Hand-over note after the visit to the moulding shop

Operators there still reach into the presses for every moulding. The customer wants a robot that stands on the press's fixed platen, takes the part from the open mould and sets it on a conveyor beside the press. Sideways travel and arm height must be settable for each mould. The advance to the moulding and the quarter turn of the gripper always run between two fixed ends.

- Volume and cost: 300 a year, factory cost about USD 7,000.
- Load: 3 kg with gripper, centre of mass up to 100 mm from the gripper's mounting face.
- Travel: at least 1,150 mm sideways at 1 m/s, 700 mm vertically at 1.6 m/s and 200 mm of advance at 0.4 m/s. Quarter turn at 180 degrees/s.
- Reach: gripper centre 550 mm below the platen's top, its mounting face 500 mm in front of the bolt pattern's centre.
- Room in every position: 2,250 mm long, 1,500 mm deep, 1,900 mm above the platen. Mass up to 240 kg.
- Platen: flat area 380 x 240 mm; six M16 threads in two rows of three, 50 mm pitch, rows 270 mm apart along the sideways travel.
- Gripper: four M6 on 70 x 66 mm, 16 mm pilot, 6 mm dowel 34 mm off centre.
- Supplies: 220 V single-phase, 1.1 kW; air at 0.49 MPa; the press's 32-pin robot plug.
- Safety: a stop at robot, press, gate or guard takes power from every motion, and the arm must not fall. The mould may close only with the arm up or outside, without relying on software.
- Surroundings: warm, dusty hall, three shifts.

The maker builds automation and has its own sheet-metal and machining shop. It has no foundry, and two fitters assemble each robot with hand tools.

**Design reasoning**

**What hangs on the platen**

1. **Loads.** I allow 15 kg for arm, wrist and load, 32 kg with the slide, and 75 kg for all that traverses. These are estimates to be weighed. With the arm 515 mm in front of the beam's centre, 32 x 9.81 x 0.515 = 162 N m twists the beam. If the lowered gripper jams, the advance pushes with up to 616 N, 1,008 mm below the beam's centre, and adds 621 N m. So the base must resist twist as well as bending.

2. **Layout.** A traverse beam stands on a pedestal. A crosswise beam rides on it and carries a slide with a vertical arm. A swinging arm would be simpler, but it drops parts on an arc and cannot be set along a line. A two-stage arm would be lower, but needs a second guide and belt. The single-stage arm tops out at 1,719 mm, under the 1,900 allowed, so it wins.

3. **Which motions get servos.** Traverse and lift must stop anywhere, so they get servos. Advance and quarter turn have two ends each, so air cylinders do. A third servo would add motor, reducer and drive for positions nobody needs; the cost aim decides this.

**A beam that must not twist**

4. **Base.** With no foundry, it is a weldment of S235: a 20 mm foot, 8 mm side plates and a 200 x 100 x 6 tube. At full travel the carriage's middle is 182 mm beyond the pedestal's web.
   - A channel of the same size has a torsion constant of 400 x 6³/3 = 28,800 mm⁴. It would turn 783,000 x 182/(80,000 x 28,800) = 0.062 rad, or 62 mm at the lowered gripper.
   - The closed tube has 4 x (194 x 94)² x 6/576 = 13.9 million mm⁴, and that stretch moves the gripper 0.13 mm.
   - The foot is faced after welding. The pads for the two rails, 150 mm apart, are then milled from it as datum.

**One metre a second over 1.3 m**

5. **Traverse.** A 20 mm ball screw 1.8 m long whirls near 800 rpm, yet at 20 mm lead it needs 3,000. I use an open toothed belt, clamped at both ends, along which a 40-tooth pulley draws the carriage 200 mm a turn.
   - Speed: 3,000/10/60 x 0.2 = 1.0 m/s.
   - Force from the 400 W servo: 1.27 x 10 x 0.88/0.0318 = 350 N rated, three times that at the peak.
   - Stopping: 1,050/75 = 14 m/s² takes 36 mm. The controller checks its count 60 mm before the home buffer and 420 mm before the far one.
   - The belt is set to 900 N, because the short span sheds an estimated 890 N at the peak. The reducer then bears 1,800 N at rest and up to 1,800 + 890 - 160 = 2,530 N at the peak, against 3,200 allowed.

6. **Lift.** It uses the same pulley, idlers and drive plate, which saves part numbers. A 600 W servo with a 5:1 reducer gives 264 N against 15 x 9.81 = 147 N of weight, and could run at 2 m/s. Its 3.2 N m brake holds 3.2 x 5/0.0318 = 503 N at the belt. The arm is a hollow 60 x 40 extrusion, 1,313 mm long, with the hoses inside.

**Reaching in and turning the part**

7. **Advance.** The crosswise beam is a 130 x 70 extrusion in 6063-T6. At 1.16 m each, 300 robots use about 350 m a year, which justifies a die, and its T-slots take stops, tray and anchor without more machining.
   - Two size 15 rails lie 96 mm apart on its side.
   - A 40 mm cylinder gives 616 N outwards and 515 N inwards.
   - At 0.4 m/s the slide carries 0.5 x 32 x 0.4² = 2.6 J. The rest of each 20 J absorber is for the cylinder's push.
   - Two dowels square the beam to the carriage. The front one sits in a round hole and the rear one in a slot, so an error in their spacing cannot jam them.

8. **Wrist.** The load needs 3 x 9.81 x 0.141 = 4.1 N m with the gripper level. A rotary actuator would put its own bearings under the load. Instead a 32 mm cylinder pushes with 394 N on a 25 mm lever. With the gripper level its line passes 16.9 mm from the pivot, so it gives 394 x 0.0169 = 6.7 N m, and two flanged bearings carry the flap. The swing uses 35.3 of the 36 mm stroke, so both cushions work. Four adjustable bolts set the ends.

**A stop that must drop nothing**

9. **Boxes and lines.** With all electronics on the pedestal, every motor and encoder cable would pass the traverse chain. With both servo drives on the carriage, only mains, control link, earth and air do. A second chain serves the slide and a third the arm.

10. **Stop and permit.** A two-channel safety relay drops two contactors in series, the dump valve, and the supply to valve coils and lift brake. Without power the advance valve vents, the wrist valve closes and the grip valve stays put, but the dump valve vents the grip's air: a check valve to keep it is not in the model yet. A relay held only by the arm-up or drop-zone switch permits the mould to close.

**Making, at 300 a year**

- Pedestal plates: laser-cut S235, the belly plate bent; welded and powder-coated.
- Boxes, trays, guards and covers: laser-cut or punched sheet steel, bent, so no dies of their own.
- Carriage plate (20 mm), slide plate, drive plates, wrist housing and flap: milled 6061-T6, the housing anodised.
- Crosswise beam and arm: extruded and sawn; only rail seats with their shoulders, holes and the dowel slot are machined.
- Beam caps: moulded ABS, because their rounded noses do not bend from sheet.
- Pins, axles and washers: turned steel.
- Bought: rails and sealed blocks with grease nipples, servos, reducers, belts, pulleys, cylinders, absorbers, valves, chains, drives and controller.

**Assembly and service**

1. Weld the base, face the foot, mill and tap the pads, paint.
2. Fit the traverse rails. Run on the carriage with its crosswise beam.
3. Build each drive on its plate. Fit the traverse belt, then the stops, whose brackets take its tensioning nuts; tension it, and fit the trays.
4. Run the slide on from the beam's free end with its cylinder. Feed the arm in from above.
5. Fit wrist, lift drive and lift belt, then chains, power box and lines.
6. Test brake, stops and mould permit, then fit the covers.

Dowels beside the guide blocks give the fitters their alignment. The lift's belt guard draws off with the belt in place. For transport, two M10 eye bolts lift the robot and an M8 screw locks the carriage.

**Check against the brief**

- Volume: processes chosen for 300 a year; the two fitters' hours per robot are to be worked out. Cost: not costed, to be priced before release; two air motions, shared drive parts and dieless sheet work serve it.
- 3 kg at 100 mm: the wrist holds it at rest (6.7 against about 4.3 N m with the flap), but leaves the lift only about 5 m/s² of upward acceleration with the gripper level; the controller must keep to that. A brake stop on the way down can reach (503 - 147)/15 = 24 m/s², so a stronger wrist cylinder or a softer stop is needed; motion and sway to be tested.
- Travel: met, with 1,330 mm between buffers (1,300 used), 800 mm and 250 mm.
- Speeds: traverse and lift met by gearing, the traverse with no reserve; advance and quarter turn to be tested.
- Reach: met, 631 mm down and 556 mm forward.
- Room: met, 2,029 x 1,323 x 1,719 mm.
- Mass: about 200 kg estimated; to be weighed.
- Platen: met, foot 340 x 210 mm on the given threads. Gripper pattern: met.
- Air: met, forces are reckoned at 0.49 MPa. Press plug: a circular 32-pin socket is fitted; the buyer must still name the plug's type and pin layout. Power: to be tested; both servos at full output plus the 24 V supply would make 1,075 W before losses, so the controller moves the axes in turn, which leaves 600 + 75 = 675 W at rated output. At peak force and full speed the lift alone would briefly give 3 x 264 x 1.6 = 1,267 W, over the 1.1 kW allowed, so the controller must cap both servos' force at speed, and the test must include hard starts.
- Stop and mould permit: provided; to be tested. Held arm: not met; the lift's brake, to be tested, holds it only while the belt is whole.
- Hall and shifts: sealed guides and bearings; life to be tested. Fan, vents and louvres still need dust filters, and the heat in the boxes must be worked out.

Weak spots still open:
- The stop button and the contactors have like eight-way plugs, 75 mm apart on the relay board. Swapped, they blow its fuse at the first reset. Differently coded plugs must replace them.
- The crosswise beam covers screws of the two guide blocks beneath it, so it must come off before they can be retightened; holes through it for a hex key are to be worked out.

The gravest: the brake holds the arm through the lift's single belt; if that breaks, nothing else catches the arm before its end stop. Before release the slide must get a second brake that grips the arm itself and closes at every stop and loss of power. Still to be worked out are its holding force and closing time with the 15 kg arm coming down at 1.6 m/s, what releases it, and its place: the arm's two guide blocks leave only 82 mm of rail between them, of which a grease nipple takes 6 mm. The model does not have this second brake yet.

design.py (build123d, millimetres) builds the pieces and their assembly, and ends with product, the parts list, where each made piece names the folder of its shop programs. Its other words: bodies: what moves as one, the first standing still; joins: how the copies of a body hold; joints: a tree, each at 0 in the pose drawn; stops: copies that meet at the end of a range; loops: pins that close a linkage; couples: gears, screws, belts and cables; cables: drawn only; order: each copy with the way it comes from, and how far; show: about six seconds of the product at work; stands: false if it is held, hung or bolted down; mounted: what a wall, door or bench holds; yearly: how many are made in a year; spec: the ratings, loads, sizes and flows of such a product; drives: what moves each axis; tools: tool points with their payload. Part 1 of 4:

FILE: design.py
"""Two-axis servo beam robot: takes mouldings out of an injection press. x traverse, y crosswise, z up."""

import math
from types import SimpleNamespace

from build123d import *


X, Y, Z = Vector(1, 0, 0), Vector(0, 1, 0), Vector(0, 0, 1)
CUT = Mode.SUBTRACT
ABOVE, BELOW = (Align.CENTER, Align.CENTER, Align.MIN), (Align.CENTER, Align.CENTER, Align.MAX)

# ---------------------------------------------------------------- standard sizes
PITCH = {3: 0.5, 4: 0.7, 5: 0.8, 6: 1, 8: 1.25, 10: 1.5}
CLEARANCE = {3: 3.4, 4: 4.5, 5: 5.5, 6: 6.6, 8: 9, 10: 11}
COUNTERBORE = {3: 6, 4: 8, 5: 10, 6: 11, 8: 15}
CAP, BUTTON, SUNK, PAN, HEX = "ISO4762", "ISO7380", "ISO10642", "ISO7045", "ISO4017"
HEADS = {  # across, high
    CAP: {3: (5.5, 3), 4: (7, 4), 5: (8.5, 5), 6: (10, 6), 8: (13, 8)},
    BUTTON: {4: (7.6, 2.2), 5: (9.5, 2.75), 6: (10.5, 3.3)},
    SUNK: {4: (8.96, 2.48), 5: (11.2, 3.1)},
    PAN: {3: (5.6, 2.4)},
    HEX: {5: (8, 3.5)},
}
SOCKET = {3: 2.5, 4: 3, 5: 4, 6: 5, 8: 6}
# Profile rail guides: rail width, height, counterbore, its depth, screw; block width, height over the seat, gap under it, length, holes along and across, their depth
GUIDE_20 = dict(w=20, h=17.5, bore=9.5, sink=8.5, screw=5, block_w=44, high=30, gap=4.6, block_l=77.5, along=36, across=32, thread=6)
GUIDE_15 = dict(w=15, h=15, bore=7.5, sink=6, screw=4, block_w=34, high=28, gap=4.3, block_l=61.4, along=26, across=26, thread=5)
CLINCH, STANDOFF_D = {4: (5.4, 7.9), 5: (6.4, 8.7)}, 4.2  # shank, body
PRESSED, SLIPPED = -0.02, 0.01  # reamed holes for dowels: P7 where they stay, H7 where a piece goes over them
GUIDE_PIN, GUIDE_PIN_OUT, GUIDE_PIN_PITCH = (5, 16), 6, 14  # two dowels beside a block are its datum edge
RAIL_SHOULDER = 3  # the height of the milled edge that a rail is pushed against
# T-slots 8 and 6: mouth, lip, width and depth of the room; sliding nut's width, thickness and length
SLOT_8 = dict(mouth=8.2, lip=3.5, w=16.5, deep=11, nut=(16, 6, 20))
SLOT_6 = dict(mouth=6.2, lip=2, w=11, deep=7.5, nut=(10.5, 4, 12))
# HTD 5M belt
BELT_PITCH, BELT_W, BELT_BACK, TOOTH_R, TOOTH_H, PITCH_LINE = 5, 25, 1.5, 1.49, 2.1, 0.57
LOCK_WASHERS, EARTH_STUD = {4: (4.3, 8, 0.5), 5: (5.3, 10, 0.6)}, (4, 10)  # DIN 6798 A: bore, outside, thickness
THIN, TRAY_T, STOUT = 1.5, 3, 4  # covers, trays and tapped brackets; each is bent at a radius of its thickness

TRAVERSE, CROSSWISE, LIFT, FLIP = (-10, 1320), (0, 250), (-770, 30), (0, 90)

# ---------------------------------------------------------------- base
FOOT_X, FOOT_L, FOOT_W, FOOT_T = 160, 340, 210, 20
FOOT_BOLTS, FOOT_HOLE = (270, 50), 18  # pitch along and across, for M16
FOOT_PINS, FOOT_PIN_HOLE = (220, 50), 7.8  # pilot holes, reamed with the platen for dowels once the robot is aligned
PEDESTAL_W, PEDESTAL_T, COLUMN_L, CROSS_PLATE_X = 184, 8, 330, 91
WEB_ROOT_Z, WEB_TIP, WEB_END, WEB_R = 165, (1028, 252), 1087, 20  # from the foot's middle
HEEL_Z, HEEL_END, HEEL_R = 180, -216, 150
BELLY_T, BELLY_R, BELLY_INSET = 6, 8, 2
BEAM_W, BEAM_H, BEAM_WALL, BEAM_R, BEAM_Z, BEAM_ENDS = 200, 100, 6, 8, 377, (-192, 1736)
BEAM_UNDER, BEAM_TOP = BEAM_Z - BEAM_H / 2, BEAM_Z + BEAM_H / 2
PAD_W, PAD_T, RAIL_Y = 25, 8, 75
RAIL_START, RAIL_L, RAIL_PITCH, RAIL_MARGIN = -140, 1780, 60, 20
RAIL_Z = BEAM_TOP + PAD_T
CAP_WALL, CAP_DRAFT, CAP_R = 2.5, 1, 4
# Play at each cap's mouth. The draft brings it down on its beam beside the screws; the other sides leave room for the tolerance of tube and profile.
NOSE_PLAY, TIP_PLAY = (0.8, 1.8, 2.4), (0.45, 0.85)  # above, below, beside; at the back, on average
NOSE_CREASE = (30, 4)  # from there on the cap's sides lean in by so many degrees
NOSE_X, NOSE_L, NOSE_TOP, NOSE_UNDER, NOSE_TIP, NOSE_SCREWS = 1695, 113, 70, 47, (2, 33), (32, 62)
STOP_W, STOP_FOOT, STOP_UPRIGHT, STOP_HEAD, STOP_R, STOP_SCREWS = 80, (-41, 12), (39, 53), (39, 72), 7, ((-30, -10), 32)
BUFFER_D, BUFFER_L, BUFFER_Z = 30, 27, 54
DOG_W, DOG_H, DOG_MARGIN = 16, 20, 14
# Where each dog lies under its switch, in traverse. The controller checks its count at their inner edges, 60 and 420 before the buffers (the carriage stops in 36),
# and takes their outer edges as overtravel.
HOME_ZONE, DROP_ZONE = (-6, 50), (900, 1310)
LIFTING_PAD, LIFTING_X, LIFTING_Y, EYE_BOLT = (30, 8), (375, 575), -42, 10  # for two eye bolts, one each side of the centre of mass
LOCK_AT, LOCK_SCREW = (200, -45), 8  # a screw through the carriage into the beam holds it at home for transport
TRAY_ENDS, TRAY_W, TRAY_Z, TRAY_LIP, TRAY_BACK, TRAY_SCREWS = (430, 1211), 195, 232, 54, 160, (480, 825, 1170)
REGULATOR_AT, REGULATOR_LUGS, AIR_PORT = (66, 190), 68, (27, 28)  # ports: off the middle, off the plate
DUMP_X, DUMP_LUGS, DUMP_COIL = 135, (28, 36), 76

# ---------------------------------------------------------------- power box
POWER_X, POWER_Z, POWER_L, POWER_D, POWER_H = 432, 144, 400, 140, 164
POWER_BOLTS, FRAME_EARTH_AT, BOX_EARTH_AT, LID_EARTH_AT = ((-160, -60), (-160, 60), (0, 62), (170, 64)), (-150, 0), (-150, 70), (30, -50)
LID_D, LID_FLANGE, LID_SCREWS, LID_SCREW_Y, LID_VENTS = 40, 20, (-155, 155), 130, (8, 12, 60, 5)  # vents: count, pitch, length, width
FAN_AT, FAN_SIZE, FAN_T, FAN_HOLES, FAN_BORE, GUARD_T = (74, -18), 92, 25, 82.5, 88, 9
PRESS_SOCKET_AT, PENDANT_SOCKET_AT, STOP_BUTTON_AT, RESET_AT, INLET_AT = (36, 58), (55, -45), (100, 40), (45, 40), (110, -45)
SOCKET_D, BUTTON_D, INLET_D, PANEL_TAIL, GROMMET_HOLE = 25, 22, 20, 28, 32
GLAND_D, GLAND_L, GLANDS_X, GLANDS_Y, DUMP_GLAND_AT = 16, (8, 25), -145, (43, 73, 103), (75, -2)  # length: thread, body
GEAR_X, GEAR_L, GEAR_Y, GEAR_H, GEAR_FOOT, GEAR_SCREWS = 13, 290, 12, 155, 28, 220
# Devices: width, height, depth. Their feet and DIN-rail adapters are drawn alike, as a lug above and below
LUG, LUG_T = 6, 2
SUPPLY, SAFETY_RELAY, BREAKER, FILTER, CONTACTOR = (32, 121, 100), (22.5, 99, 100), (36, 70, 65), (36, 56, 28), (45, 44, 57)
AMPLIFIER, CONTROLLER, RESISTOR, EARTH_BAR, EARTH_PITCH = (45, 148, 135), (150, 80, 30), (60, 165, 30), (10, 64, 10), 8
GEAR_LAYOUT = dict(supply=[(-126, 82)], safety=[(-92, 88)], breaker=[(-56, 104)], filter=[(-16, 106)], contactors=[(50, 43), (105, 43)], board=[(75, 116)], earth=[(-35, 28)])
WALL_LAYOUT = dict(drives=[(112, 205), (177, 205)], controller=[(-20, 240)], resistor=[(100, 222)], board=[(-15, 88)], grommets=[(-40, 160), (25, 160)], earth=[(140, 95)])
RELAY_PLUGS = dict(supply=(53, -29), button=(37.5, -29), pendant=(15, -29), safety=(-12.5, -29), coils=(-37.5, -29), reset=(-53, -29), dump=(-60, -12), fan=(-60, 10), link=(36, 29), press=(-28, 29))
IO_PLUGS = dict(link=(71, 5), home=(-60, -42), drop=(-44, -42), controller=(10, 42), slide=(-2, -42), brake=(26, -43), release=(42, -42), thermostat=(58, -42))
RELAY_BOARD, IO_BOARD, BOARD_T, BOARD_MARGIN, STANDOFF_L = (136, 74), (160, 100), 1.6, 5, 10

# ---------------------------------------------------------------- carriage and control box
DECK_UNDER = RAIL_Z + GUIDE_20["high"]
DECK_T = 20
DECK_TOP = DECK_UNDER + DECK_T
BOX_X, BOX_Y, BOX_TOP, BOX_R, BOX_HEM = (-18, 336), (-110, 222), 808, 38, 470
DECK_X, DECK_Y, DECK_TAIL = (-100, BOX_X[1] - THIN), (BOX_Y[0] + THIN, BOX_Y[1] - THIN), (-168, 50)
BLOCKS_X = (-40, 258)
DECK_WINDOW = (-26, 44)
SWITCH_X, SWITCH_Y, SWITCH_L = 286, 40, 50
SKIRT_END, SKIRT_Z, SKIRT_RETURN, SKIRT_SCREWS = 300, 433, 11, (-54, 106, 266)
LOUVRE, LOUVRE_X, LOUVRE_Z, LOUVRE_PITCH, LOUVRES = (80, 10, 5), 94, 541, 16, 12
KEEPER_AT, KEEPER = (54, 493), (50, 20, 2)
WALL_FLANGE, WALL_FLANGE_Z, WALL_FOOT, WALL_SCREWS, WALL_RELIEF = 26, (12, 280), 30, (-75, 20, 120, 195), 9
HOOD_SCREWS, HOOD_EARTH_AT = (40, 280), (110, 545)
ROOT_Y, ROOT_L, ROOT_FOOT, ROOT_H, ROOT_T, ROOT_RIB, ROOT_R, ROOT_BOLTS = 108, 100, 70, 122, 10, 12, 6.5, (48, 56)

# ---------------------------------------------------------------- belt drive, the same on both servo axes
# Its frame: x along the belt, y away from the belt's back, z along the shaft toward the motor.
TEETH = 40
PULLEY_R = round(TEETH * BELT_PITCH / (2 * math.pi) - PITCH_LINE, 2)
PULLEY_Y, PULLEY_W, PULLEY_RECESS, GROOVE_D, GROOVE_TIP_R, TAPER_BUSH = 72, 28, (46, 5.5), 3.2, 0.45, (38, 34)
IDLER_D, IDLER_FLANGE, IDLER_TRACK, IDLER_W, IDLER_WAIST = 44, 50, 27, 31, 24
IDLER_X = PULLEY_R + BELT_BACK + IDLER_D / 2
BEARING_6001 = (12, 28, 8, 17.1)  # bore, outside, width, inner ring
AXLE_COLLAR, AXLE_SPIGOT, AXLE_STUD, AXLE_TIP = 16, 9, 15, 2
CLIP_10, CLIP_6, CLIP_PLAY = (10, 20, 1.2), (6, 12, 0.7), 0.15  # DIN 6799: groove, outside, thickness; end play
PLATE_Z, PLATE_T, PLATE_HALF, PLATE_Y, PLATE_CROWN = 17, 10, 96, (-5, 78, 108), 40
SHIELD, SHIELD_CROWN, SHIELD_Z, SHIELD_GAP, SHIELD_SCREWS = (98, 80), 42, (-22.5, 26.5), 4, (33, 4.5)  # the pulley guards
POST_X, POST_T, POST_Y, POST_SCREWS, PILLAR_Y, PILLAR_HEX, PILLAR_THREAD = 88, 16, (44, 78), (52, 70), 3, 10, 10
FOOT_BLOCK_W, FOOT_UPRIGHT, FOOT_TOE, FOOT_SOLE, FOOT_SCREWS = 24, 24, 60, 12, (37, 52)
# Size 60 planetary reducer: flange, pilot, bolt circle, keyed shaft
REDUCER, PILOT_D, PILOT_L, BOLT_CIRCLE, SHAFT_D, SHAFT_L, SHAFT_COLLAR = 60, 50, 5, 70, 16, 28, 7
PILOT_BORE = PILOT_D + 0.02  # H7
HUB_SCREW = (14, 4, 5)  # across the slit of the reducer's clamping hub: off the axis, its head's seat, below the hub's face
KEY_W, KEY_L, KEY_Z, KEYWAY_TO, END_WASHER = 5, 20, 6, 10.3, (22, 3)
# Servos: flange, its thickness, length, pilot, bolt circle, screw, shaft and its length, the reducer's length
SERVO_60 = dict(size=60, flange=6, length=95.5, pilot=50, circle=70, screw=4, shaft=14, shaft_l=30, reducer=54, plugs=2)
SERVO_100 = dict(size=100, flange=12, length=165, pilot=95, circle=115, screw=8, shaft=19, shaft_l=38, reducer=80, plugs=3)
GRIP_L, GRIP_W, GRIP_T, GRIP_TEETH, GROOVE_FLARE, GROOVE_DEPTH, GRIP_SCREWS, CLAMP_T = 55, 46, 6.5, 7, 0.4, 2.2, (32, 36), 9
GRIP_HEEL, JACK_THREAD, JACK_STUD, JACK_WELL = 12.5, 14, 40, (16, 7)  # the heel behind the belt's end takes the jack screw in line with the cords
HEEL_X = GRIP_TEETH * BELT_PITCH - GRIP_L / 2
CLAMP_CHANNEL = (BELT_W + 0.1, 1)
TRAVERSE_DRIVE_X, TRAVERSE_BELT_END, TRAVERSE_BELT_TEETH = 130, 1683, 364
LOOP_TEETH = 33  # by so many the way over the pulley is longer than the straight
TRAVERSE_BELT_Z = BEAM_TOP + STOP_FOOT[1] + GRIP_T + BELT_BACK
BELT_PRESS = 0.2  # the idlers bear on the taut belt
TRAVERSE_DRIVE_Z = TRAVERSE_BELT_Z - BELT_PRESS

# ---------------------------------------------------------------- crosswise beam and slide
CROSS_X, CROSS_W, CROSS_H, CROSS_ENDS, CROSS_RIB, CROSS_WALL, CROSS_SEAT = -60, 70, 130, (-960, 200), 3, 4, 9
CROSS_Z = DECK_TOP + CROSS_H / 2
CROSS_FACE, CROSS_BACK, CROSS_TOP = CROSS_X + CROSS_W / 2, CROSS_X - CROSS_W / 2, CROSS_Z + CROSS_H / 2
CROSS_SLOTS, CROSS_BOLTS = 40, (-28, 28, 125, 185)
CROSS_DOWEL, CROSS_DOWEL_X, CROSS_DOWELS_Y, CROSS_FLOOR = (8, 24), 19, (-75, 175), 14  # they hold the beam square to the traverse
CROSS_DOWEL_SLOT = (CROSS_DOWEL[0] + 0.03, CROSS_DOWEL[0] + 4)  # width, length: the front dowel places the beam, the rear one only sets its direction
CROSS_RAIL_Z, CROSS_RAIL_START, CROSS_RAIL_L, CROSS_RAIL_PITCH, CROSS_RAIL_MARGIN = 48, -936, 812, 47, 30  # drilled to order: the stock pitch is 60
TIP_LAP, TIP_L, TIP_TOP, TIP_NOSE, TIP_UNDER, TIP_R, TIP_SCREWS = 20, 88, 46, (-42, -12), 68, 22, (12, 20)
CROSS_TRAY_ENDS, CROSS_TRAY_W, CROSS_TRAY_H, CROSS_TRAY_SCREWS = (-900, -200), 85, (46, 18), (-860, -550, -240)
SLIDE_X = CROSS_FACE + GUIDE_15["high"]
SLIDE_T, SLIDE_Y, SLIDE_HALF, SLIDE_CORNER, SLIDE_TOE = 15, (-425, -175), 120, (66, 48), (-242, -202, 19)
SLIDE_FACE = SLIDE_X + SLIDE_T
CROSS_BLOCKS_Y, LIFT_BLOCKS_Z = (-390, -208), 80
COVER_Y, COVER_L, COVER_HALF, COVER_CORNER, COVER_R, COVER_NOTCH = -435, 165, 130, (75, 48), 40, (157, 95)
GAUGE_AT, GAUGE, GAUGE_L = (-325, 470), 30, 25
COVER_GROMMET_Y, COVER_SLOT = -294, 28  # behind the servo: the cover comes off over its sockets and cables
CYLINDER_Z, CYLINDER_Y, CYLINDER_D, CYLINDER_L, CYLINDER_BORE, CYLINDER_NOSE, CYLINDER_ROD = 667, -354, 42, 348, 40, (30, 22), 16
PORT_D, THROTTLE = 9.73, (22, 12)  # G1/8; the outlet's length and height
CYLINDER_PORTS, CABLE_TIES, ROD_OUT, ROD_THREAD, FLOATER = (13, 336), (109, 265), 46, (12, 16), (26, 48)
PISTON_AT, PISTON_L, TIED_LEAD = 300, 30, (-6, -21.9, 3)  # the piston's middle behind the nose, drawn in; the lead under the ties and its size
REEDS_AT = (PISTON_AT - CROSSWISE[1], PISTON_AT)  # over the piston's magnet at both stops, behind the barrel
MOUNT_T, MOUNT_R, MOUNT_FOOT, MOUNT_Z, MOUNT_SHOULDER, MOUNT_TAIL = 12, 20, 67, (619, 670, 692), (-34, -44), (-140, -108, 582)
MOUNT_SCREWS, MOUNT_CABLE_AT, MOUNT_BUSH = ((-315, -297), (630, 659)), (-93, 669), 16
ABSORBER_D, ABSORBER_L, ABSORBER_CAP, ABSORBER_X, ABSORBER_Z, ABSORBER_TIP, STOP_COLLAR = 14, 104, 9, -42, 634, -318, (19, 17)
ANCHOR_X, ANCHOR_SOLE, ANCHOR_UPRIGHT, ANCHOR_H, ANCHOR_TAIL, ANCHOR_SCREWS, ANCHOR_R = (-16, 35), 30, 20, 68, (134, 15), (98, 122), 8.5
OUT_STOP_AT, OUT_STOP, OUT_STOP_H, OUT_STOP_GAP, OUT_STOP_SCREWS = (-123, 593), (42, 66, 10, 16), 34, 24, (31, 55)
HORN_X, HORN_Y, HORN_Z, HORN_FOOT, HORN_SHELF, HORN_DROP = -103, (-250, -215), (636, 684), 36, 72, 26
ISLAND_AT, ISLAND, ISLAND_SCREWS, ISLAND_PORT = (-272, 625), (110, 90, 36), 88, (8.4, 6)  # in the open, behind the crosswise beam
SEAT_Y, SEAT_Z, SEAT, ARM_BUFFER, LANDING_BUFFER = -229, 645, (66, 24, 40), (16, 15), (25, 25)
UP_SWITCH_AT, UP_SWITCH, UP_SWITCH_SINK = (-231, 424), (18, 34, 18), 4

# ---------------------------------------------------------------- arm and wrist
ARM_W, ARM_D, ARM_Y, ARM_ENDS, ARM_WALL, ARM_SEAT, ARM_BOLTS = 60, 40, -265, (360, 1673), 4, 8, (38, 22)
ARM_X = SLIDE_FACE + GUIDE_20["high"] + ARM_W / 2
ARM_SIDE, ARM_FRONT, ARM_REAR = ARM_X + ARM_W / 2, ARM_Y - ARM_D / 2, ARM_Y + ARM_D / 2
ARM_RAIL_START, ARM_RAIL_L, ARM_HOSE_Z, ARM_HOSE_D = 368, 1300, (462, 1015), 18
HOSE_SLEEVE = (15.5, 21, 1.5, 10)  # bore, flange, its thickness, length
LIFT_BELT_Y, LIFT_BELT_TEETH = ARM_FRONT - GRIP_T - BELT_BACK, 250
LIFT_DRIVE_Y = LIFT_BELT_Y + BELT_PRESS
TOP_PLATE_T, END_PLATE_T, PLATE_NOSE, PLATE_TONGUE, TONGUE_W, BUFFER_POST = 10, 12, 46, 83, 30, (14, 28)
STRIKE, STRIKE_Y, STRIKE_SCREWS = (28, 82, 6), -243, (-273, -238)
FLAG_H, FLAG_R, SENSING_GAP = 70, 8, 2  # the flag lies before the arm-up switch over the top 40 of the stroke
ARM_DOG, DOG_DOWEL, DOG_DOWEL_X, DOG_DOWEL_IN = (36, 28, 44), (5, 30), -18, 12
SENSOR_BOX, SENSOR_BOX_Z, SENSOR_BOX_SCREWS = (24, 50, 16), 405, 34
FITTING_Z, FITTING_BLOCK, FITTING_PORTS, FITTING_X, FITTING, FITTING_THREAD = 390, (23, 48, 28), (-18, -7.5, 7.5, 18), 16, (10, 16), 6
WRIST_W, WRIST_D, WRIST_R, WRIST_WALL, WRIST_WEB, WRIST_ROOF, WRIST_Z, WRIST_NOTCH = 76, 38, 20, 8, 4, 12, 139, 0
WRIST_TOP = ARM_ENDS[0] - END_PLATE_T
WRIST_STOPS, WRIST_PIN, BEARING_F6801, SHIM = (18, 12), 12, (12, 21, 5, 14.9, 23, 1.1), 0.5  # bearing as above, with its flange
WRIST_SEAT = BEARING_F6801[1] - 0.01  # K7; the shims are picked to leave the flap no end play
FLAP_DROP, STOP_PAD = WRIST_R + 7, 8  # room for the stop bolts and their lock nuts; the hardened pads that meet them
FLAP_GAP = WRIST_W + 2 * (BEARING_F6801[5] + SHIM)
EAR_T, EAR_R, FLAP_T, FLAP_Y, FLAP_SCREWS = 7, 16, 8, (-25, 28), (50, 28)
TOOL_T, TOOL_LOBES, TOOL_LOBE_R, TOOL_WAIST = 6, (70, 60), 15, 8
TOOL_HOLES, TOOL_PILOT, TOOL_DOWEL = (70, 66), 16, (6, -34)  # four M6 clear of the flap, a pilot bore and a dowel hole
LEVER, LEVER_T, LEVER_HEAD, LEVER_SCREWS, LEVER_BUSH, SMALL_PIN, PIN_HEAD = 25, 8, 9, (13, 22.5), 10, 8, 2
LEVER_REACH = LEVER * math.cos(math.radians(45))
FLIP_PIVOT, FLIP_CYLINDER, FLIP_EYE, FLIP_PORT, CLEVIS = (9, 177), (36, 32, 100, 12), 16, 26, 16  # cylinder: outside, bore, length, rod
FLIP_STROKE, FLIP_PISTON = (-0.3, 35.7), (-51, -31)  # the swing takes 35.3 of the stroke, so both cushions work
SPACER = (SMALL_PIN + 4, SMALL_PIN + 0.2, (WRIST_W - FLIP_EYE) / 2 - WRIST_WALL - 0.2)  # outside, bore, length
LEAD_IN = 0.3

BEND, PLUG_H = 3.6, 7  # a cable's bend radius in diameters; where it leaves its plug, above the board

# ---------------------------------------------------------------- drag chains: pitch, height, width, plate, end screw and its pitch
LINK_25 = dict(p=36, h=35, w=70, t=3, screw=5, holes=36)
LINK_18 = dict(p=26, h=26, w=38, t=2.5, screw=4, holes=14)
LINK_PAD, LINK_BAR, LINK_SWING = 3.5, 2.5, (-3, 32)
TRAVERSE_CHAIN_AT, CROSS_CHAIN_AT, LIFT_CHAIN_AT = (443, 165), (-139, -666, 546), (134, -334, 712)  # at the far buffer the first one's lower run just fills its tray
PERCH_SCREWS, HOOK_SCREWS, HOOK_TOP = (46, 66), (1152, 1168), 1180


# ================================================================ where everything stands
PIECES, PLACE, BODIES, SCREW = {}, {}, {"base": []}, {}
STEEL, SHEET, ALLOY, PROFILE = "mild steel S235", "steel DC01", "aluminium 6061-T6", "aluminium 6063-T6"
WHITE, BLUE = "#eef0f4 paint", "#16409f plastic"


def enter(name, body, places, **facts):
    """Enters copies of a piece on a body, or on a body each, and gives their names."""
    PIECES.setdefault(name, facts)
    names = []
    for k, place in enumerate(places):
        names.append(f"{name}-{sum(copy.rpartition('-')[0] == name for copy in PLACE) + 1}")
        PLACE[names[-1]] = place
        BODIES.setdefault(body if isinstance(body, str) else body[k * len(body) // len(places)], []).append(names[-1])
    return names


def made(name, body, places, material=ALLOY, finish="aluminium", **facts):
    return enter(name, body, places, folder=name.lower().replace(" ", "_"), material=material, finish=finish, **facts)


def bought(name, body, places, what=None, finish="steel", **facts):
    """A bought piece; what it is is said with its first copies."""
    return enter(name, body, places, bought=what, finish=finish, **facts)


def screws(body, d, length, places, head=CAP):
    kind = {CAP: "Cap", BUTTON: "Button", SUNK: "Countersunk", PAN: "Pan", HEX: "Hex"}[head]
    names = bought(f"{kind} screw M{d}x{length}", body, places, f"{head} M{d}x{length}", "blackened steel" if head != PAN else "zinc steel")
    SCREW.update({name: (head, d, length) for name in names})
    return names


def thread(d, start, way, length, male=False, pitch=None):
    return {"male": male, "d": d, "pitch": pitch or PITCH[d], "from": list(Vector(start)), "to": list(Vector(start) + way * length)}


def pair(half, middle=0):
    return middle - half, middle + half


def grid(*ranges):
    xs, ys, zs = (r if isinstance(r, (tuple, list)) else [r] for r in ranges)
    return [Vector(x, y, z) for x in xs for y in ys for z in zs]


def seat(at, way, side=None):
    """A place whose z points along way: where a screw's head bears, or a nut stands."""
    return Plane(at, x_dir=side, z_dir=way).location


def seats(points, way, side=None):
    return [seat(at, way, side) for at in points]


def on(copies, places):
    """Places given in a piece's own frame, on each of these copies."""
    return [PLACE[copy] * place for copy in copies for place in places]


def spot(copy, x=0, y=0, z=0):
    return (PLACE[copy] * Pos(x, y, z)).position


def axis_of(copy, way=Z):
    return spot(copy, *way) - spot(copy)


def rail_holes(length, pitch, margin):
    return [margin + k * pitch for k in range(int((length - 2 * margin) // pitch) + 1)]


def block_holes(guide, z):
    return grid(pair(guide["along"] / 2), pair(guide["across"] / 2), z)


def square(circle, z):
    return grid(pair(circle / math.sqrt(8)), pair(circle / math.sqrt(8)), z)


def guide(name, size, bodies, rails, blocks, length, pitch, margin):
    """Rails with their screws on the first body, and ball blocks on the second."""
    g = {20: GUIDE_20, 15: GUIDE_15}[size]
    rail = bought(name, bodies[0], rails, f"profile rail size {size} x {length}, holes at {pitch}", "#8d9196 steel", material="bearing steel 100Cr6")
    bolts = screws(bodies[0], g["screw"], 16, on(rail, seats(grid(rail_holes(length, pitch, margin), 0, g["h"] - g["sink"]), Z)))
    block = bought(f"Ball block {size}", bodies[1], blocks, f"ball guide block size {size}, sealed, with grease nipple", "blackened steel", grams={20: 300, 15: 180}[size],
                   threads=[thread(g["screw"], at, -Z, g["thread"]) for at in block_holes(g, g["high"])])
    return rail, bolts, block


def slot_nuts(body, bolts, clamped, slot, along):
    """A sliding nut under the lips of its slot for each screw, which first passes through so much."""
    d = SCREW[bolts[0]][1]
    places = [seat(spot(b, z=-clamped - slot["lip"]), axis_of(b), along) for b in bolts]
    return bought(f"Slot nut M{d}", body, places, f"sliding T-slot nut M{d}", "zinc steel", threads=[thread(d, (0, 0, 0), -Z, slot["nut"][1])])


def dowels(body, size, places):
    return bought(f"Dowel {size[0]}x{size[1]}", body, places, f"ISO2338 {size[0]}x{size[1]}")


def datum_pins(body, blocks, g, side):
    """Two dowels in the plate beside each of these blocks, which is pushed against them."""
    return dowels(body, GUIDE_PIN, on(blocks, [Pos(x, side * (g["block_w"] + GUIDE_PIN[0]) / 2, g["high"] - GUIDE_PIN_OUT) for x in pair(GUIDE_PIN_PITCH / 2)]))


def thin_nuts(body, d, pitch, places):
    return bought(f"Thin nut M{d}", body, places, f"ISO4035 M{d}" + (f"x{pitch}" if d not in PITCH else ""), "zinc steel")


def lock_washers(body, d, places):
    return bought(f"Toothed washer M{d}", body, places, f"toothed lock washer DIN 6798 A M{d}", "zinc steel")


def earth_point(body, place, screw=None):
    """A ring terminal on a toothed washer, under a screw of this length or on a stud pressed into a cover. The paint is masked there."""
    e = SimpleNamespace(washer=lock_washers(body, 4, [place]), stud=[])
    e.lug = bought("Earth lug", body, on(e.washer, [Pos(0, 0, LOCK_WASHERS[4][2])]), "ring terminal M4 for the earth wire", "brass", grams=1)
    top = on(e.lug, [Pos(0, 0, 1)])
    if screw:
        e.fastener = screws(body, 4, screw, top)
    else:
        e.stud = bought("Earth stud", body, [place * Pos(0, 0, -THIN)], f"STUD M{EARTH_STUD[0]}x{EARTH_STUD[1]}", "zinc steel")
        e.fastener = bought("Nut M4", body, top, "ISO4032 M4", "zinc steel")
    return e


def panel_nuts(body, d, places):
    return bought(f"Panel nut M{d}", body, places, f"lock nut M{d} x 1.5", "zinc steel", threads=[thread(d, (0, 0, 0), Z, 6, pitch=1.5)])


def lug_seats(size):
    return seats(grid(0, pair(size[1] / 2 + LUG), LUG_T), Z)


def device(name, body, places, size, what, finish, grams):
    """An electrical unit, held by an M4 screw in each of its two lugs."""
    units = bought(name, body, places, what, finish, grams=grams)
    return units, screws(body, 4, 6, on(units, lug_seats(size)))


def board_holes(size, z):
    return grid(pair(size[0] / 2 - BOARD_MARGIN), pair(size[1] / 2 - BOARD_MARGIN), z)


def circuit(name, body, place, size):
    """A board on four clinched standoffs."""
    board = made(name, body, [place * Pos(0, 0, STANDOFF_L - STOUT)], "FR4", "green")
    posts = bought("Standoff", body, on(board, seats(board_holes(size, -STANDOFF_L), Z)), f"STANDOFF M3x{STANDOFF_L}", "zinc steel")
    return board, posts, screws(body, 3, 6, on(board, seats(board_holes(size, BOARD_T), Z)), PAN)


def bearings(name, what, outer_body, inner_body, places, **facts):
    return (bought(f"{name} outer ring", outer_body, places, what, **facts), bought(f"{name} inner ring", inner_body, places, what, **facts))


def hub_screw(servo):
    return Vector(HUB_SCREW[0], HUB_SCREW[1], servo["reducer"] - 4 - HUB_SCREW[2])


def belt_drive(axis, body, frame, servo, turn, motor, gearing, grams):
    """Plate, reducer, servo, pulley, two idlers and a guard. The belt runs under the idlers and over the pulley."""
    at = lambda x=0, y=0, z=0: frame * Pos(x, y, z)
    name, wheel, rotor, back = axis.capitalize(), f"{axis} pulley", f"{axis} rotor", PLATE_Z + PLATE_T
    idlers, rear = [f"{axis} idler {k}" for k in (1, 2)], servo["reducer"]
    d = SimpleNamespace(axis=axis, body=body, frame=frame, servo=servo, ratio=gearing)
    d.plate = made("Drive plate", body, [at(z=PLATE_Z)])
    reducer, face = f"planetary reducer size 60, {gearing}:1, output in tapered roller bearings for 3200 N radial", [at(0, PULLEY_Y, back)]
    turned_face = [face[0] * Rot(0, 0, turn)]
    d.reducer = bought(f"{name} reducer", body, turned_face, reducer, "#b9bcc0 steel", grams=grams[0],
                       threads=[thread(5, p, Z, 8) for p in square(BOLT_CIRCLE, 0)] + [thread(servo["screw"], p, -Z, servo["flange"] + 2) for p in square(servo["circle"], rear)])
    d.output = bought(f"{name} reducer output", wheel, face, reducer, grams=220, threads=[thread(5, (0, 0, -SHAFT_COLLAR - SHAFT_L), Z, 14)])
    d.input = bought(f"{name} reducer input", rotor, turned_face, reducer, grams=110, threads=[thread(4, hub_screw(servo) - Y * (HUB_SCREW[1] + 0.75), -Y, 8)])
    d.hub_screw = screws(rotor, 4, 12, on(d.input, [seat(hub_screw(servo), Y)]))
    d.reducer_screws = screws(body, 5, 12, on(d.reducer, seats(square(BOLT_CIRCLE, -4.5), -Z)))
    flange = on(d.reducer, [Pos(0, 0, rear)])
    d.motor = bought(f"{name} servo", body, flange, motor, "#2c2c30 paint", grams=grams[1])
    d.rotor = bought(f"{name} servo rotor", rotor, flange, motor, grams=grams[2])
    d.motor_screws = screws(body, servo["screw"], {4: 12, 8: 25}[servo["screw"]], on(d.motor, seats(square(servo["circle"], servo["flange"]), Z)))
    d.key = bought("Key", wheel, [at(SHAFT_D / 2 - 0.5, PULLEY_Y, KEY_Z)], f"parallel key DIN 6885 A {KEY_W}x{KEY_W}x{KEY_L}")
    pulley = f"timing pulley HTD {TEETH}-5M-{BELT_W}, steel, with slit taper bush for a keyed {SHAFT_D} shaft"
    d.pulley = bought("Pulley", wheel, [at(0, PULLEY_Y)], pulley, "blackened steel", material="steel C45")
    d.bush = bought("Taper bush", wheel, [at(0, PULLEY_Y)], pulley, material="steel C45")
    d.washer = made("End washer", wheel, [at(0, PULLEY_Y, PULLEY_RECESS[1] - PULLEY_W / 2 - END_WASHER[1])], "free-cutting steel 11SMnPb30", "blackened steel")
    d.end_lock = lock_washers(wheel, 5, on(d.washer, [seat((0, 0, 0), -Z)]))
    d.end_screw = screws(wheel, 5, 16, on(d.end_lock, [Pos(0, 0, LOCK_WASHERS[5][2])]))
    centres = [at(x, IDLER_D / 2) for x in pair(IDLER_X)]
    d.idlers = made("Idler", idlers, centres)
    d.axles = made("Idler axle", body, centres, "steel C45", "blackened steel", threads=[thread(10, (0, 0, PLATE_Z + AXLE_SPIGOT + AXLE_STUD), -Z, AXLE_STUD - 3, male=True)])
    d.outer, d.inner = bearings("Idler bearing", "BEARING 6001", idlers, body, on(d.idlers, [Pos(0, 0, -IDLER_W / 2), Pos(0, 0, IDLER_W / 2 - BEARING_6001[2])]))
    d.clips = bought("Clip 10", body, on(d.axles, [Pos(0, 0, -IDLER_W / 2 - CLIP_PLAY - CLIP_10[2])]), "DIN6799 10", "blackened steel")
    d.washers = bought("Washer M10", body, on(d.axles, [Pos(0, 0, back)]), "ISO7089 M10", "zinc steel")
    d.nuts = bought("Nut M10", body, on(d.axles, [Pos(0, 0, back + 2)]), "ISO4032 M10", "zinc steel")
    d.shield = made(f"{name} pulley guard", body, [frame], SHEET, "zinc steel")
    d.shield_screws = screws(body, 4, 8, on(d.plate, seats(grid(pair(SHIELD_SCREWS[0]), PLATE_Y[2] + THIN, SHIELD_SCREWS[1]), Y)), BUTTON)
    d.wrap = bought("Belt loop", body, [frame], f"open timing belt HTD 5M x {BELT_W}, high-flex steel cord: the part on the pulley", "#b5b3a8 plastic", material="TPU", grams=28)
    return d


def belt(name, body, start, up, along, teeth):
    """An open belt, with a toothed grip and a clamp at each end. The jack screws tension it, the traverse's to 900 N and the lift's to 650,
    so that the short span stays taut at the drive's peak force; the reducer then bears 1800 and 1300 N."""
    ends = [seat(start, up, -along), seat(Vector(start) + along * teeth * BELT_PITCH, up, along)]
    b = SimpleNamespace(run=bought(name, body, [seat(start, up, along)], f"open timing belt HTD 5M x {BELT_W}, high-flex steel cord, {teeth + LOOP_TEETH} teeth between the clamps' middles", "#b5b3a8 plastic", material="TPU", grams=round(0.55 * teeth)))
    b.grips = made("Belt grip", body, [end * Pos(0, 0, -BELT_BACK - GRIP_T) for end in ends], STEEL, "zinc steel")
    b.clamps = made("Belt clamp", body, ends, finish="#7f8084 anodised aluminium")
    b.screws = screws(body, 5, 16, on(b.clamps, seats(grid(pair(GRIP_SCREWS[0] / 2), pair(GRIP_SCREWS[1] / 2), CLAMP_T), Z)))
    b.jack = lambda k, beyond: PLACE[b.clamps[k]] * seat((GRIP_L / 2 + beyond, 0, PITCH_LINE - BELT_BACK), X)
    return b


def drag_chain(axis, bodies, frame, link, lower, bend, upper, meet, turn=180, inside=(False, False)):
    """Links from the fixed end: so many in the lower run, hinges in the bend, links in the upper run. meet: the pin that closes it.
    inside: the ends that are screwed on from within the loop."""
    headings = lambda roll: [0] * (lower + roll) + [turn * k / bend for k in range(1, bend)] + [turn] * (upper - roll - 1) + [180]
    kinks = lambda roll: [b - a for a, b in zip(headings(roll), headings(roll)[1:])]
    places, pin = [], Vector(0, 0, 0)
    for heading in headings(0):
        places.append(frame * Pos(pin) * Rot(0, -heading, 0))
        pin += Vector(link["p"], 0, 0).rotate(Axis.Y, -heading)
    size = f"{link['h']}x{link['w']}"
    c = SimpleNamespace(link=link, bodies=[bodies[0], *(f"{axis} link {k}" for k in range(1, len(places) - 1)), bodies[1]])
    ends = [place * Rot(180 * flip, 0, 0) for place, flip in zip((places[0], places[-1]), inside)]
    c.ends = bought(f"Chain end {size}", bodies, ends, f"drag chain end bracket {size}, with cable ties", "#1d1f20 plastic", material="PA6-GF30")
    c.links = bought(f"Chain link {size}", c.bodies[1:-1], places[1:-1], f"drag chain link {size}, pitch {link['p']}", "#1d1f20 plastic", material="PA6-GF30")
    c.floor = -link["h"] / 2 - LINK_PAD
    c.seats = lambda k: on([c.ends[k]], seats(grid(link["p"] / 2, pair(link["holes"] / 2), LINK_BAR - link["h"] / 2), Z))
    way = lambda place, v: (place * Pos(v)).position - place.position
    hinge = way(frame, -Y)
    pins = [*range(1, meet), *range(len(places) - 1, meet, -1)]
    c.joints = [{"name": f"{axis} chain {k}", "type": "hinge", "on": c.bodies[k - (k < meet)], "moves": c.bodies[k - (k > meet)], "at": list(places[k].position),
                 "axis": list(hinge if k < meet else -hinge), "range": [end - kinks(0)[k - 1] for end in LINK_SWING], "limp": True} for k in pins]
    c.loop = {"between": c.bodies[meet - 1:meet + 1], "at": list(places[meet].position), "axis": list(hinge)}
    c.lane = lambda y, z=0: [[body, (place * Pos(link["p"] / 2, y, z)).position, way(place, X)] for body, place in zip(c.bodies, places)]
    # The hinges once the bend has rolled on by so many links; three in its middle find their own angles.
    c.rolled = lambda roll: {f"{axis} chain {k}": round(kinks(roll)[k - 1] - kinks(0)[k - 1], 2) for k in pins if abs(k - lower - roll - bend // 2) > 1}
    return c


# ---------------------------------------------------------------- base weldment
foot = made("Foot plate", "base", [Pos(FOOT_X, 0, 0)], STEEL, WHITE)
front_plate = made("Front side plate", "base", [Pos(FOOT_X, PEDESTAL_T - PEDESTAL_W / 2, 0)], STEEL, WHITE)
rear_plate = made("Rear side plate", "base", [Pos(FOOT_X, PEDESTAL_W / 2, 0)], STEEL, WHITE)
cross_plates = made("Cross plate", "base", [Pos(x - PEDESTAL_T / 2, 0, FOOT_T) for x in pair(CROSS_PLATE_X, FOOT_X)], STEEL, WHITE)
belly = made("Belly plate", "base", [Pos(FOOT_X, 0, 0)], STEEL, WHITE)
beam = made("Traverse beam", "base", [Pos(BEAM_ENDS[0], 0, BEAM_Z)], STEEL, WHITE)
beam_end = made("Beam end plate", "base", [Pos(BEAM_ENDS[0] - BEAM_WALL, 0, BEAM_Z)], STEEL, WHITE)
pads = made("Rail pad", "base", [Pos(RAIL_START, y, BEAM_TOP) for y in pair(RAIL_Y)], STEEL, WHITE)
lifting_pads = made("Lifting pad", "base", [Pos(x, LIFTING_Y, BEAM_TOP) for x in LIFTING_X], STEEL, WHITE)

# ---------------------------------------------------------------- traverse: guides, belt, stops, cap, tray
rails, rail_screws, blocks = guide("Traverse rail", 20, ("base", "carriage"), on(pads, [Pos(0, 0, PAD_T)]), [Pos(p) for p in grid(BLOCKS_X, pair(RAIL_Y), RAIL_Z)], RAIL_L, RAIL_PITCH, RAIL_MARGIN)
stops = made("Stop bracket", "base", [seat((DECK_X[0] + TRAVERSE[0] - BUFFER_L, 0, BEAM_TOP), Z, -X), Pos(BOX_X[1] + TRAVERSE[1] + BUFFER_L, 0, BEAM_TOP)])
stop_screws = screws("base", 6, 20, on(stops, seats(grid(STOP_SCREWS[0], pair(STOP_SCREWS[1]), STOP_FOOT[1]), Z)))
buffers = bought("Traverse buffer", "base", on(stops, [seat((0, 0, BUFFER_Z), -X)]), f"urethane buffer {BUFFER_D} x {BUFFER_L}, M8 stud", "#d9a21b plastic", grams=30, threads=[thread(8, (0, 0, 0), -Z, 14, male=True)])
traverse_belt = belt("Traverse belt", "base", (TRAVERSE_BELT_END - TRAVERSE_BELT_TEETH * BELT_PITCH, 0, TRAVERSE_BELT_Z), Z, X, TRAVERSE_BELT_TEETH)
traverse_jacks = bought("Jack stud", "base", [traverse_belt.jack(k, JACK_STUD - JACK_THREAD + 2) for k in (0, 1)], f"ROD M6x{JACK_STUD}", "zinc steel")
traverse_jack_nuts = bought("Lock nut M6", "base", [traverse_belt.jack(k, STOP_UPRIGHT[1] - JACK_WELL[1] - GRIP_L / 2) for k in (0, 1)], "ISO7040 M6", "zinc steel")
dogs = made("Switch dog", "base", [Pos(SWITCH_X + HOME_ZONE[0], -SWITCH_Y, BEAM_TOP)], STEEL, "zinc steel")
dogs += made("Drop zone dog", "base", [Pos(SWITCH_X + DROP_ZONE[0], SWITCH_Y, BEAM_TOP)], STEEL, "zinc steel")
dog_screws = screws("base", 5, 20, [place for dog, (start, end) in zip(dogs, (HOME_ZONE, DROP_ZONE)) for place in on([dog], seats(grid((DOG_MARGIN, end - start - DOG_MARGIN), 0, DOG_H - 6), Z))])
nose = made("Traverse cap", "base", [Pos(NOSE_X, 0, BEAM_Z)], "ABS", BLUE)
nose_skin = BEAM_H / 2 + NOSE_PLAY[0] + CAP_WALL - NOSE_SCREWS[0] * math.tan(math.radians(CAP_DRAFT))
nose_screws = screws("base", 5, 10, on(nose, seats(grid(NOSE_SCREWS[0], pair(NOSE_SCREWS[1]), nose_skin), Z)), BUTTON)
tray = made("Traverse tray", "base", [Pos(TRAY_ENDS[0], BEAM_W / 2, TRAY_Z)], SHEET, WHITE)
tray_screws = screws("base", 6, 10, seats(grid(TRAY_SCREWS, BEAM_W / 2 + TRAY_T, BEAM_Z), Y), BUTTON)
regulator = bought("Filter regulator", "base", [seat((REGULATOR_AT[0], PEDESTAL_W / 2, REGULATOR_AT[1]), Y, -X)], "filter regulator G1/4, 0.8 MPa, with gauge and bracket", "#3a3d42 paint", grams=420)
regulator_screws = screws("base", 5, 10, on(regulator, seats(grid(pair(REGULATOR_LUGS / 2), 0, STOUT), Z)))
dump_valve = bought("Dump valve", "base", [seat((DUMP_X, PEDESTAL_W / 2, REGULATOR_AT[1]), Y, -X)],
                    "3/2 soft-start and dump valve G1/4, 24 V 2 W, vents without power, with spool switch and silencer", "#c9c7bd paint", grams=380)
dump_screws = screws("base", 5, 10, on(dump_valve, seats(grid(pair(DUMP_LUGS[0] / 2), DUMP_LUGS[1], STOUT), Z)))

# ---------------------------------------------------------------- power box
power_box = made("Power box", "base", [Pos(POWER_X, PEDESTAL_W / 2, POWER_Z)], SHEET, WHITE)
in_power = lambda x, y, z, way, side=None: on(power_box, [seat((x, y, z), way, side)])
power_bolts = screws("base", 6, 10, [place for x, z in POWER_BOLTS for place in in_power(x, THIN, z, Y)])
lid = made("Power box lid", "base", on(power_box, [Pos(0, POWER_D, 0)]), SHEET, WHITE)
lid_screws = screws("base", 4, 8, [place for s in (1, -1) for x in LID_SCREWS for place in in_power(x, LID_SCREW_Y, s * (POWER_H / 2 + THIN), s * Z)], BUTTON)
lid_nuts = bought("Clinch nut M4", "base", on(lid_screws, [seat((0, 0, -2 * THIN), -Z)]), "CLINCH M4", "zinc steel")
fan = bought("Fan", "base", in_power(POWER_L / 2 - THIN, *FAN_AT, -X, Y), f"fan {FAN_SIZE} x {FAN_T}, 24 V 2 W", "black plastic", grams=95,
             threads=[thread(4, p, Z, 12) for p in grid(pair(FAN_HOLES / 2), pair(FAN_HOLES / 2), 0)])
guard = bought("Fan guard", "base", in_power(POWER_L / 2, *FAN_AT, X, Y), f"finger guard {FAN_SIZE}", "#1d1f20 plastic", material="ABS")
fan_screws = screws("base", 4, 20, on(guard, seats(grid(pair(FAN_HOLES / 2), pair(FAN_HOLES / 2), GUARD_T), Z)), BUTTON)
panel_thread = lambda d, length: [thread(d, (0, 0, 0), -Z, length, male=True, pitch=1.5)]
sockets = bought("Socket", "base", in_power(POWER_L / 2, *PRESS_SOCKET_AT, X) + in_power(-POWER_L / 2, *PENDANT_SOCKET_AT, -X), "keyed circular socket M25, 32 pins, 5 A", "black plastic", grams=45, threads=panel_thread(SOCKET_D, 14))
stop_button = bought("Stop button", "base", in_power(-POWER_L / 2, *STOP_BUTTON_AT, -X), "emergency stop button 22 mm, four NC contacts, 24 V 3 A", "#c0281e plastic", grams=60, threads=panel_thread(BUTTON_D, 14))
reset_button = bought("Reset button", "base", in_power(-POWER_L / 2, *RESET_AT, -X), "push button 22 mm, one NO contact, 24 V 3 A", "#2b5fa8 plastic", grams=30, threads=panel_thread(BUTTON_D, 14))
inlet = bought("Mains inlet", "base", in_power(-POWER_L / 2, *INLET_AT, -X), "keyed circular mains inlet M20, 3 pins, 250 V 16 A", "black plastic", grams=35, threads=panel_thread(INLET_D, 14))
behind_panel = [seat((0, 0, -THIN), -Z)]
glands = bought("Cable gland", "base", [place for y in GLANDS_Y for place in in_power(GLANDS_X, y, POWER_H / 2, Z, Y)] + in_power(-POWER_L / 2, *DUMP_GLAND_AT, -X),
                "cable gland M16 x 1.5 for 4 to 9 mm, IP68", "#8d9196 plastic", material="PA6", threads=panel_thread(GLAND_D, GLAND_L[0]))
panel_locks = [nut for d, units in ((SOCKET_D, sockets), (BUTTON_D, stop_button + reset_button), (INLET_D, inlet), (GLAND_D, glands)) for nut in panel_nuts("base", d, on(units, behind_panel))]
gear_plate = made("Gear plate", "base", on(power_box, [Pos(GEAR_X, GEAR_Y, THIN - POWER_H / 2)]), STEEL, "zinc steel")
gear_screws = screws("base", 4, 6, on(gear_plate, seats(grid(pair(GEAR_SCREWS / 2), GEAR_FOOT - 9, -THIN), -Z)), BUTTON)
on_gear = lambda name: on(gear_plate, [seat((x, STOUT, z), Y, -X) for x, z in GEAR_LAYOUT[name]])
supply, supply_screws = device("Power supply", "base", on_gear("supply"), SUPPLY, "power supply 220 V to 24 V 3.2 A 75 W", "aluminium", 250)
safety_relay, safety_screws = device("Safety relay", "base", on_gear("safety"), SAFETY_RELAY,
                                     "safety relay 24 V 2 W, category 4: two channels with cross-short detection, monitored reset, four NO contacts 6 A", "#e0b020 plastic", 190)
breaker, breaker_screws = device("Breaker", "base", on_gear("breaker"), BREAKER, "two-pole circuit breaker and main switch 250 V 10 A", "#dcdcd6 plastic", 220)
mains_filter, filter_screws = device("Mains filter", "base", on_gear("filter"), FILTER, "mains filter 250 V 10 A", "steel", 130)
contactors, contactor_screws = device("Contactor", "base", on_gear("contactors"), CONTACTOR, "mini contactor 250 V 12 A with NC mirror contact, coil 24 V 3 W", "#5c6068 plastic", 220)
earth_bar = lambda body, places: device("Earth bar", body, [place * Rot(0, 0, 90) for place in places], EARTH_BAR, "brass earth bar, eight terminals for one wire each", "brass", 55)
gear_bar, gear_bar_screws = earth_bar("base", on_gear("earth"))
frame_earth = earth_point("base", in_power(FRAME_EARTH_AT[0], THIN, FRAME_EARTH_AT[1], Y, -Z)[0], 12)
box_earth = earth_point("base", in_power(*BOX_EARTH_AT, THIN - POWER_H / 2, Z, X)[0])
lid_earth = earth_point("base", in_power(LID_EARTH_AT[0], POWER_D + LID_D - THIN, LID_EARTH_AT[1], -Y, -X)[0])
relay_board, relay_posts, relay_screws = circuit("Relay board", "base", on_gear("board")[0], RELAY_BOARD)

# ---------------------------------------------------------------- carriage, traverse drive, control box
deck = made("Carriage plate", "carriage", [Pos(0, 0, DECK_UNDER)])
block_screws = screws("carriage", 5, 20, on(blocks, seats(block_holes(GUIDE_20, GUIDE_20["high"] + DECK_T - 5.5), Z)))
deck_pins = datum_pins("carriage", blocks[::2], GUIDE_20, 1)

traverse = belt_drive("traverse", "carriage", seat((TRAVERSE_DRIVE_X, 0, TRAVERSE_DRIVE_Z), Y, -X), SERVO_60, 0,
                      "AC servo motor 60 mm, 220 V 400 W, 3000 rpm, 1.27 N m, with 2500-line encoder", 10, (950, 1200, 310))
feet = made("Drive foot", "carriage", [traverse.frame * Pos(x, DECK_TOP - TRAVERSE_DRIVE_Z, PLATE_Z + PLATE_T) for x in pair(POST_X)])
foot_plate_screws = screws("carriage", 6, 25, on(traverse.plate, seats(grid(pair(POST_X), POST_SCREWS, 0), -Z)))
foot_screws = screws("carriage", 6, 25, on(feet, seats(grid(0, FOOT_SOLE, FOOT_SCREWS), Y)))
switches = bought("Traverse switch", "carriage", [Pos(p) for p in grid(SWITCH_X, pair(SWITCH_Y), BEAM_TOP + DOG_H + SENSING_GAP)], "inductive proximity switch M12, 24 V PNP, senses at 4", "nickel", grams=25,
                  threads=[thread(12, (0, 0, 0), Z, SWITCH_L, male=True, pitch=1)])
switch_nuts = thin_nuts("carriage", 12, 1, seats(grid(SWITCH_X, pair(SWITCH_Y), DECK_TOP), Z))
skirt = made("Carriage skirt", "carriage", [Pos(0, BOX_Y[0], SKIRT_Z)], SHEET, "#c3c7cc paint")
skirt_screws = screws("carriage", 4, 10, seats(grid(SKIRT_SCREWS, BOX_Y[0], DECK_UNDER + DECK_T / 2), -Y), BUTTON)
wall = made("Control box wall", "carriage", [Pos(BOX_X[0], 0, DECK_TOP)], STEEL, WHITE)
wall_screws = screws("carriage", 5, 16, on(wall, seats(grid(WALL_FOOT - 10, WALL_SCREWS, STOUT), Z)))
on_wall = lambda name: on(wall, [seat((STOUT, y, z), X, Y) for y, z in WALL_LAYOUT[name]])
amplifiers, amplifier_screws = device("Servo drive", "carriage", on_wall("drives"), AMPLIFIER, "AC servo drive 220 V 750 W, 12 A peak, with fan, dynamic brake and brake signal", "#2b2f36 plastic", 1100)
controller, controller_screws = device("Motion controller", "carriage", on_wall("controller"), CONTROLLER, "two-axis motion controller 24 V 6 W", "#4a5058 paint", 380)
resistor = bought("Braking resistor", "carriage", on(wall, [seat((0, y, z), -X, Z) for y, z in WALL_LAYOUT["resistor"]]),
                  "braking resistor 50 ohm 200 W in an aluminium case, with thermal cut-out", "aluminium", grams=450)  # outside the hood
resistor_washers = lock_washers("carriage", 4, on(resistor, lug_seats(RESISTOR)))  # they earth its case to the wall
resistor_screws = screws("carriage", 4, 6, on(resistor_washers, [Pos(0, 0, LOCK_WASHERS[4][2])]))
io_board, io_posts, io_screws = circuit("IO board", "carriage", on_wall("board")[0], IO_BOARD)
wall_grommets = bought("Wall grommet", "carriage", on_wall("grommets"), f"open grommet {GROMMET_HOLE} for {STOUT} sheet", "black rubber", material="rubber EPDM")
wall_bar, wall_bar_screws = earth_bar("carriage", on_wall("earth"))  # the paint is masked under it
hood = made("Hood", "carriage", [Pos(BOX_X[0], 0, DECK_TOP)], SHEET, WHITE)
hood_end = made("Hood end", "carriage", [Pos(DECK_X[1], 0, DECK_TOP)], SHEET, WHITE)
hood_screws = screws("carriage", 5, 12, seats(grid(HOOD_SCREWS, BOX_Y[1], BOX_HEM + 7), Y), BUTTON)
keeper = made("Hood keeper", "carriage", [seat((KEEPER_AT[0], BOX_Y[0], KEEPER_AT[1]), -Y, X)], SHEET, "zinc steel")
keeper_screw = screws("carriage", 4, 8, on(keeper, [Pos(0, 0, KEEPER[2])]))
hood_earth = earth_point("carriage", seat((HOOD_EARTH_AT[0], DECK_Y[1], HOOD_EARTH_AT[1]), -Y, X))

# ---------------------------------------------------------------- crosswise beam
cross_beam = made("Crosswise beam", "carriage", [Pos(CROSS_X, CROSS_ENDS[0], CROSS_Z)], PROFILE, "#dfe1e4 anodised aluminium")
cross_rails, cross_rail_screws, cross_blocks = guide("Crosswise rail", 15, ("carriage", "slide"), seats(grid(CROSS_FACE, CROSS_RAIL_START, pair(CROSS_RAIL_Z, CROSS_Z)), X, Y),
                                                     seats(grid(CROSS_FACE, CROSS_BLOCKS_Y, pair(CROSS_RAIL_Z, CROSS_Z)), X, Y), CROSS_RAIL_L, CROSS_RAIL_PITCH, CROSS_RAIL_MARGIN)
cross_bolts = screws("carriage", 8, 30, seats(grid(CROSS_X, CROSS_BOLTS, DECK_UNDER), -Z))
cross_nuts = slot_nuts("carriage", cross_bolts, DECK_T, SLOT_8, Y)
cross_dowels = dowels("carriage", CROSS_DOWEL, [Pos(CROSS_X + CROSS_DOWEL_X, y, DECK_TOP - CROSS_DOWEL[1] / 2) for y in CROSS_DOWELS_Y])
root = made("Root bracket", "carriage", [Pos(CROSS_BACK, ROOT_Y, DECK_TOP)])
root_bolts = screws("carriage", 8, 20, seats(grid(CROSS_BACK - ROOT_T, pair(ROOT_BOLTS[1] / 2, ROOT_Y), pair(CROSS_SLOTS, CROSS_Z)), -X))
root_nuts = slot_nuts("carriage", root_bolts, ROOT_T, SLOT_8, Y)
root_feet = screws("carriage", 8, 25, on(root, seats(grid(-ROOT_BOLTS[0], pair(ROOT_BOLTS[1] / 2), ROOT_T), Z)))
cross_tray = made("Crosswise tray", "carriage", [Pos(CROSS_BACK, CROSS_TRAY_ENDS[0], CROSS_CHAIN_AT[2] - LINK_25["h"] / 2 - LINK_PAD - TRAY_T)], SHEET, WHITE)
cross_tray_screws = screws("carriage", 6, 12, seats(grid(CROSS_BACK - TRAY_T, CROSS_TRAY_SCREWS, CROSS_Z), -X), BUTTON)
cross_tray_nuts = slot_nuts("carriage", cross_tray_screws, TRAY_T, SLOT_8, Y)
tip = made("Crosswise cap", "carriage", [seat((CROSS_X + TIP_PLAY[1] - TIP_PLAY[0], CROSS_ENDS[0] + TIP_LAP, CROSS_Z), Z, -Y)], "ABS", "#0f4fa8 plastic")
tip_skin = TIP_PLAY[0] + CAP_WALL - TIP_SCREWS[0] * math.tan(math.radians(CAP_DRAFT))
tip_screws = screws("carriage", 4, 8, seats(grid(CROSS_BACK - tip_skin, CROSS_ENDS[0] + TIP_LAP - TIP_SCREWS[0], pair(TIP_SCREWS[1], CROSS_Z)), -X), BUTTON)
anchor = made("Rod anchor", "carriage", [Pos(CROSS_X, ABSORBER_TIP, CROSS_TOP)])
anchor_screws = screws("carriage", 6, 25, on(anchor, seats(grid(0, ANCHOR_SCREWS, ANCHOR_TAIL[1]), Z)))
anchor_nuts = slot_nuts("carriage", anchor_screws, ANCHOR_TAIL[1], SLOT_8, Y)
out_stop = made("Outer stop", "carriage", [Pos(CROSS_BACK, CYLINDER_Y - CROSSWISE[1] - OUT_STOP_GAP, OUT_STOP_AT[1])],
                threads=[thread(ABSORBER_D, (OUT_STOP_AT[0] - CROSS_BACK, 0, 0), -Y, OUT_STOP[3], pitch=1.5)])
out_stop_screws = screws("carriage", 6, 20, on(out_stop, seats(grid(-OUT_STOP[2], [-y for y in OUT_STOP_SCREWS], CROSS_Z + CROSS_SLOTS - OUT_STOP_AT[1]), -X)))
out_stop_nuts = slot_nuts("carriage", out_stop_screws, OUT_STOP[2], SLOT_8, Y)

# ---------------------------------------------------------------- slide and crosswise cylinder
slide = made("Slide plate", "slide", [seat((SLIDE_X, 0, CROSS_Z), X, Y)])
cross_block_screws = screws("slide", 4, 12, on(cross_blocks, seats(block_holes(GUIDE_15, GUIDE_15["high"] + SLIDE_T / 2), Z)))
cross_pins = datum_pins("slide", cross_blocks[1::2], GUIDE_15, -1)
mount = made("Cylinder mount", "slide", [Pos(SLIDE_X, CYLINDER_Y, CYLINDER_Z)], STEEL, "#c9ccd0 paint")
mount_screws = screws("slide", 8, 25, seats(grid(SLIDE_X - MOUNT_T, *MOUNT_SCREWS), -X))
mount_bush = bought("Cable bush", "slide", [seat((MOUNT_CABLE_AT[0], CYLINDER_Y, MOUNT_CABLE_AT[1]), -Y)], f"grommet {MOUNT_BUSH} for {MOUNT_T} sheet", "black rubber", material="rubber EPDM")
air_cylinder, nose_face = f"round air cylinder {CYLINDER_BORE} x {CROSSWISE[1]}, double-acting, magnet piston", [seat((CROSS_X, CYLINDER_Y, CYLINDER_Z), Y, Z)]
barrel = bought("Crosswise cylinder", "slide", nose_face, air_cylinder, "stainless steel", grams=900,
                threads=[thread(CYLINDER_NOSE[0], (0, 0, 0), Z, CYLINDER_NOSE[1], male=True, pitch=1.5), *(thread(PORT_D, (CYLINDER_D / 2 - 1, 0, -z), -X, 8, pitch=0.907) for z in CYLINDER_PORTS)])
piston = bought("Crosswise piston", "carriage", nose_face, air_cylinder, "chrome", grams=620, threads=[thread(ROD_THREAD[0], (0, 0, ROD_OUT), Z, ROD_THREAD[1], male=True, pitch=1.25)])
nose_nut = panel_nuts("slide", CYLINDER_NOSE[0], [seat((CROSS_X, CYLINDER_Y + MOUNT_T, CYLINDER_Z), Y, X)])
floater = bought("Floating joint", "carriage", on(piston, [Pos(0, 0, ROD_OUT)]), "floating joint M12 x 1.25", "zinc steel", grams=160,
                 threads=[thread(ROD_THREAD[0], (0, 0, 0), Z, ROD_THREAD[1] + 2, pitch=1.25), thread(ROD_THREAD[0], (0, 0, FLOATER[1]), Z, ROD_THREAD[1], male=True, pitch=1.25)])
throttles = bought("Throttle", "slide", on(barrel, [seat((CYLINDER_D / 2 - 1, 0, -z), X, side) for z, side in zip(CYLINDER_PORTS, (Z, -Y))]), "exhaust throttle elbow G1/8 for 6 mm tube", "#55585c steel", grams=22,
                   threads=[thread(PORT_D, (0, 0, 0), -Z, 6, male=True, pitch=0.907)])
reeds = bought("Reed switch", "slide", on(barrel, [Pos(0, 0, -z) for z in REEDS_AT]), "reed switch 24 V with stainless band clip", "stainless steel", grams=15)
